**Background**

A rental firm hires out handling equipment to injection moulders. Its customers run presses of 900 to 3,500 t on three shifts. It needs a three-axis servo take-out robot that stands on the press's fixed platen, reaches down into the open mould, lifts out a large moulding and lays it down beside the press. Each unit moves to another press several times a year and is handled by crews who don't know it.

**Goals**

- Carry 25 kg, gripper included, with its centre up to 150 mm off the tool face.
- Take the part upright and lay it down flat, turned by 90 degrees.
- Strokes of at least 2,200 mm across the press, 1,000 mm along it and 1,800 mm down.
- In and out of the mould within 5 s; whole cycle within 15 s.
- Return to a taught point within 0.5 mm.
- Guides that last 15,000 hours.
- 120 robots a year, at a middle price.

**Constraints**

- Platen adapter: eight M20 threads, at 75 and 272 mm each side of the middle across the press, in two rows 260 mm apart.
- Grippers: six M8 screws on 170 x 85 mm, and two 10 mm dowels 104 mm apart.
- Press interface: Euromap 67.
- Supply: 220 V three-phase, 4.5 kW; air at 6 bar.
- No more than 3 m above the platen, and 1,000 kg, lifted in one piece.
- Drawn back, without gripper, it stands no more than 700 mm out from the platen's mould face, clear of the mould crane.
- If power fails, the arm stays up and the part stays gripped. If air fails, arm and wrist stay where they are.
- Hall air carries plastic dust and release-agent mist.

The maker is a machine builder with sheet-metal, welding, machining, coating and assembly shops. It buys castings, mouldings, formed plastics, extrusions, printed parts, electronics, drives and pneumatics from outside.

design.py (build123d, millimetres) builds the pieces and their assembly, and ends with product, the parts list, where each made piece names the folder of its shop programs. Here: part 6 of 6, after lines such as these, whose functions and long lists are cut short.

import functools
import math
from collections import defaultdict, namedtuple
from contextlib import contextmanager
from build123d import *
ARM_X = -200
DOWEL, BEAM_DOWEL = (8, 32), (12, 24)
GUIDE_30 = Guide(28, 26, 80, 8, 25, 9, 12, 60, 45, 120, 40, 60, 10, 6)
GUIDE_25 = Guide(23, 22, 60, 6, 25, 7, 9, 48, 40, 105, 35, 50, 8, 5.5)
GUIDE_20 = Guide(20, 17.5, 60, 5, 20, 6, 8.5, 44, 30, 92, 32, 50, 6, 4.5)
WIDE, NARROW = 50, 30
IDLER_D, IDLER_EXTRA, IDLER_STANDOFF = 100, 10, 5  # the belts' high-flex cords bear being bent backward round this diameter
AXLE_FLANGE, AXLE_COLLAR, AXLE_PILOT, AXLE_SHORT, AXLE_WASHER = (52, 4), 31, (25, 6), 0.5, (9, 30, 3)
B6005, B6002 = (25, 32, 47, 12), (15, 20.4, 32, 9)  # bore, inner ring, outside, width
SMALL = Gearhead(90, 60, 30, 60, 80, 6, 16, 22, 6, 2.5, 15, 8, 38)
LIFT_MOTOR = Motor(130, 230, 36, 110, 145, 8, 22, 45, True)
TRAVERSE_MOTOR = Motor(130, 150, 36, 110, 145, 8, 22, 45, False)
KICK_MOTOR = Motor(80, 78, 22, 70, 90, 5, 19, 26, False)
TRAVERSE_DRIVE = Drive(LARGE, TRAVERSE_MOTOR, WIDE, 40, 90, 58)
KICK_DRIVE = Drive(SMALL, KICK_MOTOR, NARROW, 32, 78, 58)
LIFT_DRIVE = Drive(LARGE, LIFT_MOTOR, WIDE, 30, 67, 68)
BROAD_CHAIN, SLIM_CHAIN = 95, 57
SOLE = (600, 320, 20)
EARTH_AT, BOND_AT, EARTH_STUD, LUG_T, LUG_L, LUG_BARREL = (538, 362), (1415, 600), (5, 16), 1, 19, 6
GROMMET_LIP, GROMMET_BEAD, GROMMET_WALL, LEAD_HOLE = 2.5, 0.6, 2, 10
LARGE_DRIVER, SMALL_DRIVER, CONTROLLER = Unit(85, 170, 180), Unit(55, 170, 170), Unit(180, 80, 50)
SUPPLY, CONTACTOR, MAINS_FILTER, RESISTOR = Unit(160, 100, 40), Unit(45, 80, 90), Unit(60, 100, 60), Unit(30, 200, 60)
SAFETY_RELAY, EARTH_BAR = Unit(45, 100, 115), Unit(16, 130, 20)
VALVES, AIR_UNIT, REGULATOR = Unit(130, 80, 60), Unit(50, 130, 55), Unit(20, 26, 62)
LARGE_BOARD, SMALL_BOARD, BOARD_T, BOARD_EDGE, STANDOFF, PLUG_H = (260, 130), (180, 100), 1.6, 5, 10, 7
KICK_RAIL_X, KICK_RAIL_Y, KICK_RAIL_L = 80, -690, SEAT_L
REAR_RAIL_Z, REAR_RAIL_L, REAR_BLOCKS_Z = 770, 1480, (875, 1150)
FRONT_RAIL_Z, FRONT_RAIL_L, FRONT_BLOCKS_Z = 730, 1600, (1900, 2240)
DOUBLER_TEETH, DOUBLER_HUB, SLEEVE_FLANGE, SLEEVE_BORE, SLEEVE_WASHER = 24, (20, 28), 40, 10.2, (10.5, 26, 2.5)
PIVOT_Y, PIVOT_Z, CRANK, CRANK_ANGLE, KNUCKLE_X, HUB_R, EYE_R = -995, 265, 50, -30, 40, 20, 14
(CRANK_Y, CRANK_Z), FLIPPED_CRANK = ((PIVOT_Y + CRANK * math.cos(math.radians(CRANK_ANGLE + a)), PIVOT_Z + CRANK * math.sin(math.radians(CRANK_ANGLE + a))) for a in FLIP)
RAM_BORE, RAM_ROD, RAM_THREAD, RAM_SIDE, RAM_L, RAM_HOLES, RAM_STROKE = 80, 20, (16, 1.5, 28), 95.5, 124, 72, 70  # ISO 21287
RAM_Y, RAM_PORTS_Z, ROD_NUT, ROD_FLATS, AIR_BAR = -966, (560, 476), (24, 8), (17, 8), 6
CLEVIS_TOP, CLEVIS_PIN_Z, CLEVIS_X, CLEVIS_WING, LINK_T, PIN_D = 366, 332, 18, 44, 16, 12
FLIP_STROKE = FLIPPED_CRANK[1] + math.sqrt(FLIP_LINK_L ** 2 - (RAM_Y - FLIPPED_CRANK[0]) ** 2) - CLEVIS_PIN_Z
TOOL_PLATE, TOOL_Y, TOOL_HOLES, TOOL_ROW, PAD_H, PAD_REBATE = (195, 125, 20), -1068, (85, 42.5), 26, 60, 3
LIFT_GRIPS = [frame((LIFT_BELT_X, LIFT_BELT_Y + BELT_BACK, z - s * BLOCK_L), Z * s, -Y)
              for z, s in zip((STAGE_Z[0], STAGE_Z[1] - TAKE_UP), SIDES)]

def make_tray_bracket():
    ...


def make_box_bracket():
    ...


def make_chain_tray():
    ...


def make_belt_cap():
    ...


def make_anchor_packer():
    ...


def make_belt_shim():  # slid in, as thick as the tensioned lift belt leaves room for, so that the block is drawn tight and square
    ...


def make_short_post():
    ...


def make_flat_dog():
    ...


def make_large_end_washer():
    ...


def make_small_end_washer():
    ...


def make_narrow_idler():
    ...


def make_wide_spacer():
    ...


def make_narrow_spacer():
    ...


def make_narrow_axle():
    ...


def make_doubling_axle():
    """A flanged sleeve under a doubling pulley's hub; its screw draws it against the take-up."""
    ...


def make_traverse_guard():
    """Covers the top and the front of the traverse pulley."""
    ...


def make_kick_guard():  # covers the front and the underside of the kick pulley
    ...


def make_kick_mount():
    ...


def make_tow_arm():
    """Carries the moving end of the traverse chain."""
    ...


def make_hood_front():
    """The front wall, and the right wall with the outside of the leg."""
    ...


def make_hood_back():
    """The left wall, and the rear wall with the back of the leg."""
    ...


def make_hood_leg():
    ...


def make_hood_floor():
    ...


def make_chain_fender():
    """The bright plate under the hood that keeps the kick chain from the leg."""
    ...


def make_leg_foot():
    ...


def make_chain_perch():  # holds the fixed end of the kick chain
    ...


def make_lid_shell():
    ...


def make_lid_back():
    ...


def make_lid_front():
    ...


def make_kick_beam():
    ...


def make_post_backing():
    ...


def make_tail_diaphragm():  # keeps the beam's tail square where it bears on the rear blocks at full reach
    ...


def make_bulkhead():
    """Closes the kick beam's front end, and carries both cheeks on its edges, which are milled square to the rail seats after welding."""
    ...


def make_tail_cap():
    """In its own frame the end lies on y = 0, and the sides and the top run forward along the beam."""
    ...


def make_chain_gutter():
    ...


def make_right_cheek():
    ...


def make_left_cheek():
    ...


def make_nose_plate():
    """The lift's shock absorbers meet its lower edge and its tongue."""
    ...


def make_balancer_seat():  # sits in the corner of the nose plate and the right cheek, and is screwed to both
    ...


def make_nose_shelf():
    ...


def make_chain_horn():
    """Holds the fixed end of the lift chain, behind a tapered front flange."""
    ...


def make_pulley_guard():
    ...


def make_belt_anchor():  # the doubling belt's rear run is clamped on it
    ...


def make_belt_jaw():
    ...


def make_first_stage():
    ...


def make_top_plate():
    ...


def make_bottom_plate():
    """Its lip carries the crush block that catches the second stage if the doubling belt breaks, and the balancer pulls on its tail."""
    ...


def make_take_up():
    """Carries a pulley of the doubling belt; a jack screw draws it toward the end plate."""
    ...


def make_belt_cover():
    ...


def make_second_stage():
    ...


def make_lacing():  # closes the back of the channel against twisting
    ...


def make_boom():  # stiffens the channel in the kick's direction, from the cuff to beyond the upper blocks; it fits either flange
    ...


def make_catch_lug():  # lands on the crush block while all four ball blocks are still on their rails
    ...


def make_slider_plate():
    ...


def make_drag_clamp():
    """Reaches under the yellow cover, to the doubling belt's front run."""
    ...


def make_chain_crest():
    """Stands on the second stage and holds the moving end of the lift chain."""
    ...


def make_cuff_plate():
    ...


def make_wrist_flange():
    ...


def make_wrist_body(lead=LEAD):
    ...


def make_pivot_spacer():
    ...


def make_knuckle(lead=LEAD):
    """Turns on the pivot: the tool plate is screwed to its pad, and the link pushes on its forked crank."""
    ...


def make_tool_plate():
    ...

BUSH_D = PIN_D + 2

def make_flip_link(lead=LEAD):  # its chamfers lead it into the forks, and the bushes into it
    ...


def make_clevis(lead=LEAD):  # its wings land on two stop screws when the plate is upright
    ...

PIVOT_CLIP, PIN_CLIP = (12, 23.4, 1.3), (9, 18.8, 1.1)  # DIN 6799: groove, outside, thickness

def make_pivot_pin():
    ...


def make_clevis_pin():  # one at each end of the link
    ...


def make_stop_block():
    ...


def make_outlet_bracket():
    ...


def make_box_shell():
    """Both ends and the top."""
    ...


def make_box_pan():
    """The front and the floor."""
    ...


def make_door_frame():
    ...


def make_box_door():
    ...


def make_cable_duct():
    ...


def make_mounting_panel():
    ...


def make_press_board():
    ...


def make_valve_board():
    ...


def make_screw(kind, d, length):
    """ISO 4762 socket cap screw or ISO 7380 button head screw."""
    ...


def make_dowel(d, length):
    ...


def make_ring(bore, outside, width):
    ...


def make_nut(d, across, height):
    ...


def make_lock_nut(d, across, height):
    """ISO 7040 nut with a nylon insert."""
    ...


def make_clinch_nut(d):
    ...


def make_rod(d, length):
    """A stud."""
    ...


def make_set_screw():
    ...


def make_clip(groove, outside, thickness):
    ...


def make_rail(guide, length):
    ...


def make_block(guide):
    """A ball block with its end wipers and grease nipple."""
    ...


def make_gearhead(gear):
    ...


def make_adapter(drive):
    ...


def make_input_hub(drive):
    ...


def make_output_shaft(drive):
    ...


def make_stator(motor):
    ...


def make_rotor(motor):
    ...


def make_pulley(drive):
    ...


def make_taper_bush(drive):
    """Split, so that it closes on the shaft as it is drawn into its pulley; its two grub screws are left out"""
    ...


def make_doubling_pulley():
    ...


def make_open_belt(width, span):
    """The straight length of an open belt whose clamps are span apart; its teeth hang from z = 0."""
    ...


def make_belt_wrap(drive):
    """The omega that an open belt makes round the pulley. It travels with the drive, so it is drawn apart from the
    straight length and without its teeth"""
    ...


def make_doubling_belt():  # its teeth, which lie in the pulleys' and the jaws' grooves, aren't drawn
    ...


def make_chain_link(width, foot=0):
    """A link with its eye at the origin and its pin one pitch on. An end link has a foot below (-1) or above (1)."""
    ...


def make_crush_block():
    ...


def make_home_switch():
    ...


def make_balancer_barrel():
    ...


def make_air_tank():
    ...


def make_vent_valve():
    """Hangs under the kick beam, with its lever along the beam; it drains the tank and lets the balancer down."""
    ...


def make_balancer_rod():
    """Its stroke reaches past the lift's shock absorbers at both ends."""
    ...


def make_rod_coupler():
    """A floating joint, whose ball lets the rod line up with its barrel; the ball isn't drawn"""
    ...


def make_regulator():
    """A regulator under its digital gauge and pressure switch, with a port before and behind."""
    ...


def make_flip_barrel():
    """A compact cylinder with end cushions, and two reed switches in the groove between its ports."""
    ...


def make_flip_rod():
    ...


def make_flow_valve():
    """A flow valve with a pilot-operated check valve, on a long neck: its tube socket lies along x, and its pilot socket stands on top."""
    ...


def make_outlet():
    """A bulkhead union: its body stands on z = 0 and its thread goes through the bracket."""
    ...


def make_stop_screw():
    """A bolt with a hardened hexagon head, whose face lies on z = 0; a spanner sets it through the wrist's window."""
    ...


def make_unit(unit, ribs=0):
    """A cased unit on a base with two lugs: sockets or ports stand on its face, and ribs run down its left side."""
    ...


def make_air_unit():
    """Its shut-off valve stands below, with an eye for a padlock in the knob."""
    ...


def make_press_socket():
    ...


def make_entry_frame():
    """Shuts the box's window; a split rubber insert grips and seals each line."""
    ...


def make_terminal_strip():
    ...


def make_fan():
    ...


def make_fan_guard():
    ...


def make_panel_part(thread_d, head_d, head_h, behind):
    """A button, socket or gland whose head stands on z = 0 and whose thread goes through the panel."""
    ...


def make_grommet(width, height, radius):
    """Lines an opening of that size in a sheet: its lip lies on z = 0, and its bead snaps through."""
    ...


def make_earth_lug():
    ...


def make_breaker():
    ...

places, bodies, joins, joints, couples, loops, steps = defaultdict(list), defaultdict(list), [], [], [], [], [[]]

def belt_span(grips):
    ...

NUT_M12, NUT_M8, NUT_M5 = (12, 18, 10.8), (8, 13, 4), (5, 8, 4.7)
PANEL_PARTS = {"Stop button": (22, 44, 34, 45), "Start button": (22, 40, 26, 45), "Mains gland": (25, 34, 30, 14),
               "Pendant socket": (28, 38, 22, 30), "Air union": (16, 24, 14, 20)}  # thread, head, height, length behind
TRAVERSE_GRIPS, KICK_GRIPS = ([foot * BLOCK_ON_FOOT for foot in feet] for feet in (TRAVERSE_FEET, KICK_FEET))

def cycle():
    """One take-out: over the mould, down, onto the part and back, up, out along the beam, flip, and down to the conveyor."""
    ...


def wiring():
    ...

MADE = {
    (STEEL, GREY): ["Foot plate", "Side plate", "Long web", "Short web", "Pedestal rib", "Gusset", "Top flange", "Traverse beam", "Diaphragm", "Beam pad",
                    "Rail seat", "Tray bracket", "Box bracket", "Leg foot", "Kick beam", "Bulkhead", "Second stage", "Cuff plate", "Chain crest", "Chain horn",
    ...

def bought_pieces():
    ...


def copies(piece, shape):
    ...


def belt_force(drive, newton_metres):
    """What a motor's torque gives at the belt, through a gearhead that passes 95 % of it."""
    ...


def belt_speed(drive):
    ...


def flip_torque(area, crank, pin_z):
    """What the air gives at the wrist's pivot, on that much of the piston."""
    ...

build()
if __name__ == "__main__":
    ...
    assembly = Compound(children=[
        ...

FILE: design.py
        *copies("Wide spacer", make_wide_spacer()),  # Wide spacer
        *copies("Axle washer", make_ring(*AXLE_WASHER)),  # Axle washer
        *copies("Traverse pulley", make_pulley(TRAVERSE_DRIVE)),  # Traverse pulley
        *copies("Traverse bush", make_taper_bush(TRAVERSE_DRIVE)),  # Traverse bush
        *copies("Large end washer", make_large_end_washer()),  # Large end washer
        *copies("Traverse motor", make_stator(TRAVERSE_MOTOR)),  # Traverse motor
        *copies("Traverse rotor", make_rotor(TRAVERSE_MOTOR)),  # Traverse rotor
        *copies("Home switch", make_home_switch()),  # Home switch
        *copies("Limit switch", make_home_switch()),  # Limit switch
        *copies("Tow arm", make_tow_arm()),  # Tow arm
        *copies("Traverse belt", make_open_belt(WIDE, belt_span(TRAVERSE_GRIPS))),  # Traverse belt
        *copies("Traverse belt wrap", make_belt_wrap(TRAVERSE_DRIVE)),  # Traverse belt wrap
        *copies("Belt cap", make_belt_cap()),  # Belt cap
        *copies("Traverse guard", make_traverse_guard()),  # Traverse guard
        *copies("Dowel 8x32", make_dowel(*DOWEL)),  # Dowel 8x32
        *copies("Dowel 12x24", make_dowel(*BEAM_DOWEL)),  # Dowel 12x24
        *copies("Kick mount", make_kick_mount()),  # Kick mount
        *copies("Small gearhead input", make_input_hub(KICK_DRIVE)),  # Small gearhead input
        *copies("Small gearhead output", make_output_shaft(KICK_DRIVE)),  # Small gearhead output
        *copies("Small gearhead", make_gearhead(SMALL)),  # Small gearhead
        *copies("Small gearhead adapter", make_adapter(KICK_DRIVE)),  # Small gearhead adapter
        *copies("Narrow idler", make_narrow_idler()),  # Narrow idler
        *copies("Narrow axle", make_narrow_axle()),  # Narrow axle
        *copies("Narrow spacer", make_narrow_spacer()),  # Narrow spacer
        *copies("Kick pulley", make_pulley(KICK_DRIVE)),  # Kick pulley
        *copies("Kick bush", make_taper_bush(KICK_DRIVE)),  # Kick bush
        *copies("Small end washer", make_small_end_washer()),  # Small end washer
        *copies("Kick motor", make_stator(KICK_MOTOR)),  # Kick motor
        *copies("Kick rotor", make_rotor(KICK_MOTOR)),  # Kick rotor
        *copies("Kick beam", make_kick_beam()),  # Kick beam
        *copies("Post backing", make_post_backing()),  # Post backing
        *copies("Anchor packer", make_anchor_packer()),  # Anchor packer
        *copies("Tail diaphragm", make_tail_diaphragm()),  # Tail diaphragm
        *copies("Bulkhead", make_bulkhead()),  # Bulkhead
        *copies("Air tank", make_air_tank()),  # Air tank
        *copies("Vent valve", make_vent_valve()),  # Vent valve
        *copies("Kick rail", make_rail(GUIDE_30, KICK_RAIL_L)),  # Kick rail
        *copies("Short post", make_short_post()),  # Short post
        *copies("Chain gutter", make_chain_gutter()),  # Chain gutter
        *copies("Flat dog", make_flat_dog()),  # Flat dog
        *copies("Tail cap", make_tail_cap()),  # Tail cap
        *copies("Nose plate", make_nose_plate()),  # Nose plate
        *copies("Belt anchor", make_belt_anchor()),  # Belt anchor
        *copies("Left cheek", make_left_cheek()),  # Left cheek
        *copies("Lift pulley", make_pulley(LIFT_DRIVE)),  # Lift pulley
        *copies("Lift bush", make_taper_bush(LIFT_DRIVE)),  # Lift bush
        *copies("Lift motor", make_stator(LIFT_MOTOR)),  # Lift motor
        *copies("Lift rotor", make_rotor(LIFT_MOTOR)),  # Lift rotor
        *copies("Right cheek", make_right_cheek()),  # Right cheek
        *copies("Balancer seat", make_balancer_seat()),  # Balancer seat
        *copies("Kick belt", make_open_belt(NARROW, belt_span(KICK_GRIPS))),  # Kick belt
        *copies("Kick belt wrap", make_belt_wrap(KICK_DRIVE)),  # Kick belt wrap
        *copies("Kick guard", make_kick_guard()),  # Kick guard
        *copies("Nose shelf", make_nose_shelf()),  # Nose shelf
        *copies("Chain horn", make_chain_horn()),  # Chain horn
        *copies("Regulator", make_regulator()),  # Regulator
        *copies("First stage", make_first_stage()),  # First stage
        *copies("Rear rail", make_rail(GUIDE_25, REAR_RAIL_L)),  # Rear rail
        *copies("Front rail", make_rail(GUIDE_20, FRONT_RAIL_L)),  # Front rail
        *copies("Slider plate", make_slider_plate()),  # Slider plate
        *copies("Size 20 block", make_block(GUIDE_20)),  # Size 20 block
        *copies("Bottom plate", make_bottom_plate()),  # Bottom plate
        *copies("Crush block", make_crush_block()),  # Crush block
        *copies("Catch lug", make_catch_lug()),  # Catch lug
        *copies("Take-up", make_take_up()),  # Take-up
        *copies("Doubling axle", make_doubling_axle()),  # Doubling axle
        *copies("Doubling pulley", make_doubling_pulley()),  # Doubling pulley
        *copies("Doubling hub", make_ring(*DOUBLER_HUB, NARROW + IDLER_EXTRA)),  # Doubling hub
        *copies("Sleeve washer", make_ring(*SLEEVE_WASHER)),  # Sleeve washer
        *copies("Top plate", make_top_plate()),  # Top plate
        *copies("Belt shim", make_belt_shim()),  # Belt shim
        *copies("Lift belt", make_open_belt(WIDE, belt_span(LIFT_GRIPS))),  # Lift belt
        *copies("Lift belt wrap", make_belt_wrap(LIFT_DRIVE)),  # Lift belt wrap
        *copies("Pulley guard", make_pulley_guard()),  # Pulley guard
        *copies("Doubling belt", make_doubling_belt()),  # Doubling belt
        *copies("Belt jaw", make_belt_jaw()),  # Belt jaw
        *copies("Second stage", make_second_stage()),  # Second stage
        *copies("Clinch nut M4", make_clinch_nut(4)),  # Clinch nut M4
        *copies("Cuff plate", make_cuff_plate()),  # Cuff plate
        *copies("Lacing", make_lacing()),  # Lacing
        *copies("Boom", make_boom()),  # Boom
        *copies("Chain crest", make_chain_crest()),  # Chain crest
        *copies("Terminal strip", make_terminal_strip()),  # Terminal strip
        *copies("Drag clamp", make_drag_clamp()),  # Drag clamp
        *copies("Balancer barrel", make_balancer_barrel()),  # Balancer barrel
        *copies("Balancer rod", make_balancer_rod()),  # Balancer rod
        *copies("Rod coupler", make_rod_coupler()),  # Rod coupler
        *copies("Rod nut", make_lock_nut(*NUT_M12)),  # Rod nut
        *copies("Belt cover", make_belt_cover()),  # Belt cover
        *copies("Wrist flange", make_wrist_flange()),  # Wrist flange
        *copies("Flip barrel", make_flip_barrel()),  # Flip barrel
        *copies("Flip rod", make_flip_rod()),  # Flip rod
        *copies("Wrist body", make_wrist_body()),  # Wrist body
        *copies("Flip link", make_flip_link()),  # Flip link
        *copies("Link bush", make_ring(PIN_D, BUSH_D + 0.04, LINK_T)),  # Link bush
        *copies("Clevis", make_clevis()),  # Clevis
        *copies("Clevis nut", make_nut(RAM_THREAD[0], *ROD_NUT)),  # Clevis nut
        *copies("Clevis pin", make_clevis_pin()),  # Clevis pin
        *copies("Pin clip", make_clip(*PIN_CLIP)),  # Pin clip
        *copies("Knuckle", make_knuckle()),  # Knuckle
        *copies("Pivot spacer", make_pivot_spacer()),  # Pivot spacer
        *copies("Pivot bearing outer", make_ring(*B6002[1:])),  # Pivot bearing outer
        *copies("Pivot bearing inner", make_ring(*B6002[:2], B6002[3])),  # Pivot bearing inner
        *copies("Pivot pin", make_pivot_pin()),  # Pivot pin
        *copies("Pivot clip", make_clip(*PIVOT_CLIP)),  # Pivot clip
        *copies("Set screw", make_set_screw()),  # Set screw
        *copies("Stop block", make_stop_block()),  # Stop block
        *copies("Stop screw", make_stop_screw()),  # Stop screw
        *copies("Nut M8", make_nut(*NUT_M8)),  # Nut M8
        *copies("Tool plate", make_tool_plate()),  # Tool plate
        *copies("Flow valve", make_flow_valve()),  # Flow valve
        *copies("Outlet bracket", make_outlet_bracket()),  # Outlet bracket
        *copies("Air outlet", make_outlet()),  # Air outlet
        *copies("Outlet nut", make_nut(14, 17, 5)),  # Outlet nut
        *copies("Box bracket", make_box_bracket()),  # Box bracket
        *copies("Clinch nut M6", make_clinch_nut(6)),  # Clinch nut M6
        *copies("Chain tray", make_chain_tray()),  # Chain tray
        *copies("Tray bracket", make_tray_bracket()),  # Tray bracket
        *copies("Earth lock washer", make_ring(EARTH_STUD[0] + 0.3, 10, LUG_T)),  # Earth lock washer
        *copies("Earth lug", make_earth_lug()),  # Earth lug
        *copies("Box pan", make_box_pan()),  # Box pan
        *copies("Box shell", make_box_shell()),  # Box shell
        *copies("Mounting panel", make_mounting_panel()),  # Mounting panel
        *copies("Standoff", make_ring(3, 4.2, STANDOFF)),  # Standoff
        *copies("Earth stud", make_rod(*EARTH_STUD)),  # Earth stud
        *copies("Door frame", make_door_frame()),  # Door frame
        *copies("Cable duct", make_cable_duct()),  # Cable duct
        *copies("Entry frame", make_entry_frame()),  # Entry frame
        *copies("Nut M5", make_nut(*NUT_M5)),  # Nut M5
        *copies("Large driver", make_unit(LARGE_DRIVER, 6)),  # Large driver
        *copies("Kick driver", make_unit(SMALL_DRIVER, 6)),  # Kick driver
        *copies("Braking resistor", make_unit(RESISTOR, 4)),  # Braking resistor
        *copies("Motion controller", make_unit(CONTROLLER)),  # Motion controller
        *copies("Power supply", make_unit(SUPPLY, 2)),  # Power supply
        *copies("Contactor", make_unit(CONTACTOR)),  # Contactor
        *copies("Safety relay", make_unit(SAFETY_RELAY)),  # Safety relay
        *copies("Earth bar", make_unit(EARTH_BAR)),  # Earth bar
        *copies("Mains filter", make_unit(MAINS_FILTER)),  # Mains filter
        *copies("Press board", make_press_board()),  # Press board
        *copies("Fan", make_fan()),  # Fan
        *copies("Fan guard", make_fan_guard()),  # Fan guard
        *copies("Stop button", make_panel_part(*PANEL_PARTS["Stop button"])),  # Stop button
        *copies("Lock nut M22", make_nut(22, 28, 5)),  # Lock nut M22
        *copies("Start button", make_panel_part(*PANEL_PARTS["Start button"])),  # Start button
        *copies("Mains gland", make_panel_part(*PANEL_PARTS["Mains gland"])),  # Mains gland
        *copies("Lock nut M25", make_nut(25, 31, 5)),  # Lock nut M25
        *copies("Press socket", make_press_socket()),  # Press socket
        *copies("Lock nut M28", make_nut(28, 34, 5)),  # Lock nut M28
        *copies("Pendant socket", make_panel_part(*PANEL_PARTS["Pendant socket"])),  # Pendant socket
        *copies("Air union", make_panel_part(*PANEL_PARTS["Air union"])),  # Air union
        *copies("Lock nut M16", make_nut(16, 22, 5)),  # Lock nut M16
        *copies("Breaker", make_breaker()),  # Breaker
        *copies("Air unit", make_air_unit()),  # Air unit
        *copies("Box door", make_box_door()),  # Box door
        *copies("Hood front", make_hood_front()),  # Hood front
        *copies("Hood back", make_hood_back()),  # Hood back
        *copies("Hood floor", make_hood_floor()),  # Hood floor
        *copies("Hood leg", make_hood_leg()),  # Hood leg
        *copies("Clinch nut M3", make_clinch_nut(3)),  # Clinch nut M3
        *copies("Leg foot", make_leg_foot()),  # Leg foot
        *copies("Chain fender", make_chain_fender()),  # Chain fender
        *copies("Chain perch", make_chain_perch()),  # Chain perch
        *copies("Valve manifold", make_unit(VALVES)),  # Valve manifold
        *copies("Valve board", make_valve_board()),  # Valve board
        *copies("Lead grommet", make_grommet(LEAD_HOLE, LEAD_HOLE, LEAD_HOLE / 2)),  # Lead grommet
        *copies("Slim chain inner end", make_chain_link(SLIM_CHAIN, 1)),  # Slim chain inner end
        *copies("Slim chain link", make_chain_link(SLIM_CHAIN)),  # Slim chain link
        *copies("Slim chain outer end", make_chain_link(SLIM_CHAIN, -1)),  # Slim chain outer end
        *copies("Lid shell", make_lid_shell()),  # Lid shell
        *copies("Lid back", make_lid_back()),  # Lid back
        *copies("Lid front", make_lid_front()),  # Lid front
        *copies("Broad chain outer end", make_chain_link(BROAD_CHAIN, -1)),  # Broad chain outer end
        *copies("Broad chain link", make_chain_link(BROAD_CHAIN)),  # Broad chain link
        *copies("Broad chain inner end", make_chain_link(BROAD_CHAIN, 1)),  # Broad chain inner end
        *copies("Button screw M4x8", make_screw("Button screw", 4, 8)),  # Button screw M4x8
        *copies("Button screw M4x10", make_screw("Button screw", 4, 10)),  # Button screw M4x10
        *copies("Button screw M4x12", make_screw("Button screw", 4, 12)),  # Button screw M4x12
        *copies("Button screw M4x16", make_screw("Button screw", 4, 16)),  # Button screw M4x16
        *copies("Button screw M5x8", make_screw("Button screw", 5, 8)),  # Button screw M5x8
        *copies("Button screw M5x10", make_screw("Button screw", 5, 10)),  # Button screw M5x10
        *copies("Button screw M5x12", make_screw("Button screw", 5, 12)),  # Button screw M5x12
        *copies("Button screw M5x20", make_screw("Button screw", 5, 20)),  # Button screw M5x20
        *copies("Button screw M8x16", make_screw("Button screw", 8, 16)),  # Button screw M8x16
        *copies("Cap screw M3x8", make_screw("Cap screw", 3, 8)),  # Cap screw M3x8
        *copies("Cap screw M3x25", make_screw("Cap screw", 3, 25)),  # Cap screw M3x25
        *copies("Cap screw M4x10", make_screw("Cap screw", 4, 10)),  # Cap screw M4x10
        *copies("Cap screw M4x20", make_screw("Cap screw", 4, 20)),  # Cap screw M4x20
        *copies("Cap screw M5x8", make_screw("Cap screw", 5, 8)),  # Cap screw M5x8
        *copies("Cap screw M5x10", make_screw("Cap screw", 5, 10)),  # Cap screw M5x10
        *copies("Cap screw M5x16", make_screw("Cap screw", 5, 16)),  # Cap screw M5x16

        *copies("Cap screw M5x20", make_screw("Cap screw", 5, 20)),  # Cap screw M5x20
        *copies("Cap screw M6x12", make_screw("Cap screw", 6, 12)),  # Cap screw M6x12
        *copies("Cap screw M6x16", make_screw("Cap screw", 6, 16)),  # Cap screw M6x16
        *copies("Cap screw M6x25", make_screw("Cap screw", 6, 25)),  # Cap screw M6x25
        *copies("Cap screw M6x30", make_screw("Cap screw", 6, 30)),  # Cap screw M6x30
        *copies("Cap screw M6x35", make_screw("Cap screw", 6, 35)),  # Cap screw M6x35
        *copies("Cap screw M6x70", make_screw("Cap screw", 6, 70)),  # Cap screw M6x70
        *copies("Cap screw M8x16", make_screw("Cap screw", 8, 16)),  # Cap screw M8x16
        *copies("Cap screw M8x20", make_screw("Cap screw", 8, 20)),  # Cap screw M8x20
        *copies("Cap screw M8x25", make_screw("Cap screw", 8, 25)),  # Cap screw M8x25
        *copies("Cap screw M8x30", make_screw("Cap screw", 8, 30)),  # Cap screw M8x30
        *copies("Cap screw M8x35", make_screw("Cap screw", 8, 35)),  # Cap screw M8x35
        *copies("Cap screw M8x45", make_screw("Cap screw", 8, 45)),  # Cap screw M8x45
        *copies("Cap screw M8x50", make_screw("Cap screw", 8, 50)),  # Cap screw M8x50
        *copies("Cap screw M10x25", make_screw("Cap screw", 10, 25)),  # Cap screw M10x25
        *copies("Cap screw M10x40", make_screw("Cap screw", 10, 40)),  # Cap screw M10x40
        *copies("Cap screw M10x45", make_screw("Cap screw", 10, 45)),  # Cap screw M10x45
        *copies("Cap screw M10x55", make_screw("Cap screw", 10, 55)),  # Cap screw M10x55
        *copies("Cap screw M10x60", make_screw("Cap screw", 10, 60)),  # Cap screw M10x60
        *copies("Cap screw M12x30", make_screw("Cap screw", 12, 30)),  # Cap screw M12x30
        *copies("Cap screw M12x35", make_screw("Cap screw", 12, 35)),  # Cap screw M12x35
        *copies("Cap screw M20x30", make_screw("Cap screw", 20, 30)),  # Cap screw M20x30
    ])
    product = {
        "name": "Three-axis servo take-out robot for large injection presses",
        "yearly": 120,
        "pieces": {**{name: {"folder": name.lower().replace(" ", "_").replace("-", "_"), "material": material, "finish": finish}
                      for (material, finish), names in MADE.items() for name in names}, **bought_pieces()},
        "bodies": dict(bodies),
        "joins": joins,
        "joints": joints,
        "couples": couples,
        "loops": loops,
        # Overrun at full speed, rotors included: the traverse brings 540 J to absorbers of 600 J, the kick 225 J and the lift 310 J to absorbers of 340 J.
        # The flip is rated where it has least (pulling, flipped) and peaks where the load hangs on it (pushing, upright): 25 kg at 150 mm
        # off the plate ask 90 N m there while the arm speeds upward.
        "drives": [*({"joint": axis, "by": [f"{axis.capitalize()} motor-1", f"{axis.capitalize()} rotor-1"], "rated": belt_force(drive, torque),
                      "peak": belt_force(drive, 3 * torque), "speed": belt_speed(drive), "brake": axis == "lift"}
                     for axis, drive, torque in (("traverse", TRAVERSE_DRIVE, 4.8), ("kick", KICK_DRIVE, 2.4), ("lift", LIFT_DRIVE, 6.4))),
                   {"joint": "flip", "by": ["Flip barrel-1", "Flip rod-1"], "speed": 90,
                    "rated": flip_torque(math.pi / 4 * (RAM_BORE ** 2 - RAM_ROD ** 2), FLIPPED_CRANK, CLEVIS_PIN_Z + FLIP_STROKE),
                    "peak": flip_torque(math.pi / 4 * RAM_BORE ** 2, (CRANK_Y, CRANK_Z), CLEVIS_PIN_Z)}],
        "tools": [{"on": "Tool plate-1", "at": [ARM_X, TOOL_Y, PIVOT_Z], "payload_kg": 25}],
        # Rails: 220 V three-phase, 20 A, from the gland through breaker, filter and two contactors in series to the three drivers; 24 V, 6.5 A, from the
        #   power supply to controller, fan, safety relay and both boards; 5 V, 0.1 A, from the regulator of each board; air at 6 bar from the air unit.
        # Earth: from the gland to the stud on the mounting panel and to the earth bar, and from there a wire each to the three drivers, the filter,
        #   the power supply and the beam; from each driver a core of its motor's lead earths what moves.
        # Traverse motor (9 A, 27 A peak): traverse driver, 4 x 2.5 mm2. Kick motor (5 A, 15 A peak): kick driver, 4 x 1 mm2.
        # Lift motor (12 A, 36 A peak) and its brake (24 V, 0.9 A): lift driver and its brake output, fed by the power supply, 4 x 2.5 + 2 x 0.75 mm2.
        # Each encoder: its driver, on a screened cable of its own. Braking resistor: the lift driver's link. Fan (0.5 A): power supply.
        # Stop circuit: each of the safety relay's two channels runs, by way of the press board, through the stop button, the pendant's stop button,
        #   the press's stop contacts, and the press's gate contacts or else the pendant's enabling switch. When one opens, the relay's instant contacts take
        #   24 V from the drivers' forced-stop inputs and from the flip valve: the axes brake, and the check valves lock the wrist. Its delayed contacts
        #   then drop both contactors, and the lift's brake falls in. The start buttons work only through both contactors' mirror contacts.
        #   Without mains the drivers' dynamic brakes short the motors; grip and vacuum stay on. Both stop buttons also stop the press, on two channels.
        # Three limit switches, in series on the valve board: a relay of the press board, in the lead to the drivers' forced-stop inputs;
        #   a hold-to-run key on the pendant bridges it, to back off.
        # Lift home switch (arm up) and zone switch (arm outside the press): a relay each on the press board; these two alone give "mould area free".
        # Three home switches, zone and pressure switches, and the two reed switches by way of the terminal strip: inputs of the valve board.
        # Flip (two coils), grip and vacuum valves (0.1 A each): outputs of the valve board, which hangs on the controller's RS-485 bus.
        "cables": wiring(),
        "order": steps[0],  # each weldment is painted or powder-coated before anything is screwed to it
        "show": cycle(),
        "stands": False,  # it works overhead, inside the press's fence, so its belts run open between the guards
        "mounted": ["Foot plate-1"],  # bolted to the top of the press's fixed platen; the arm works below its edge
        "edge": [0, -1, SOLE[1] / 2],
        "spec": {"grams": 770000, "volts": 220, "watts": 4500},
    }
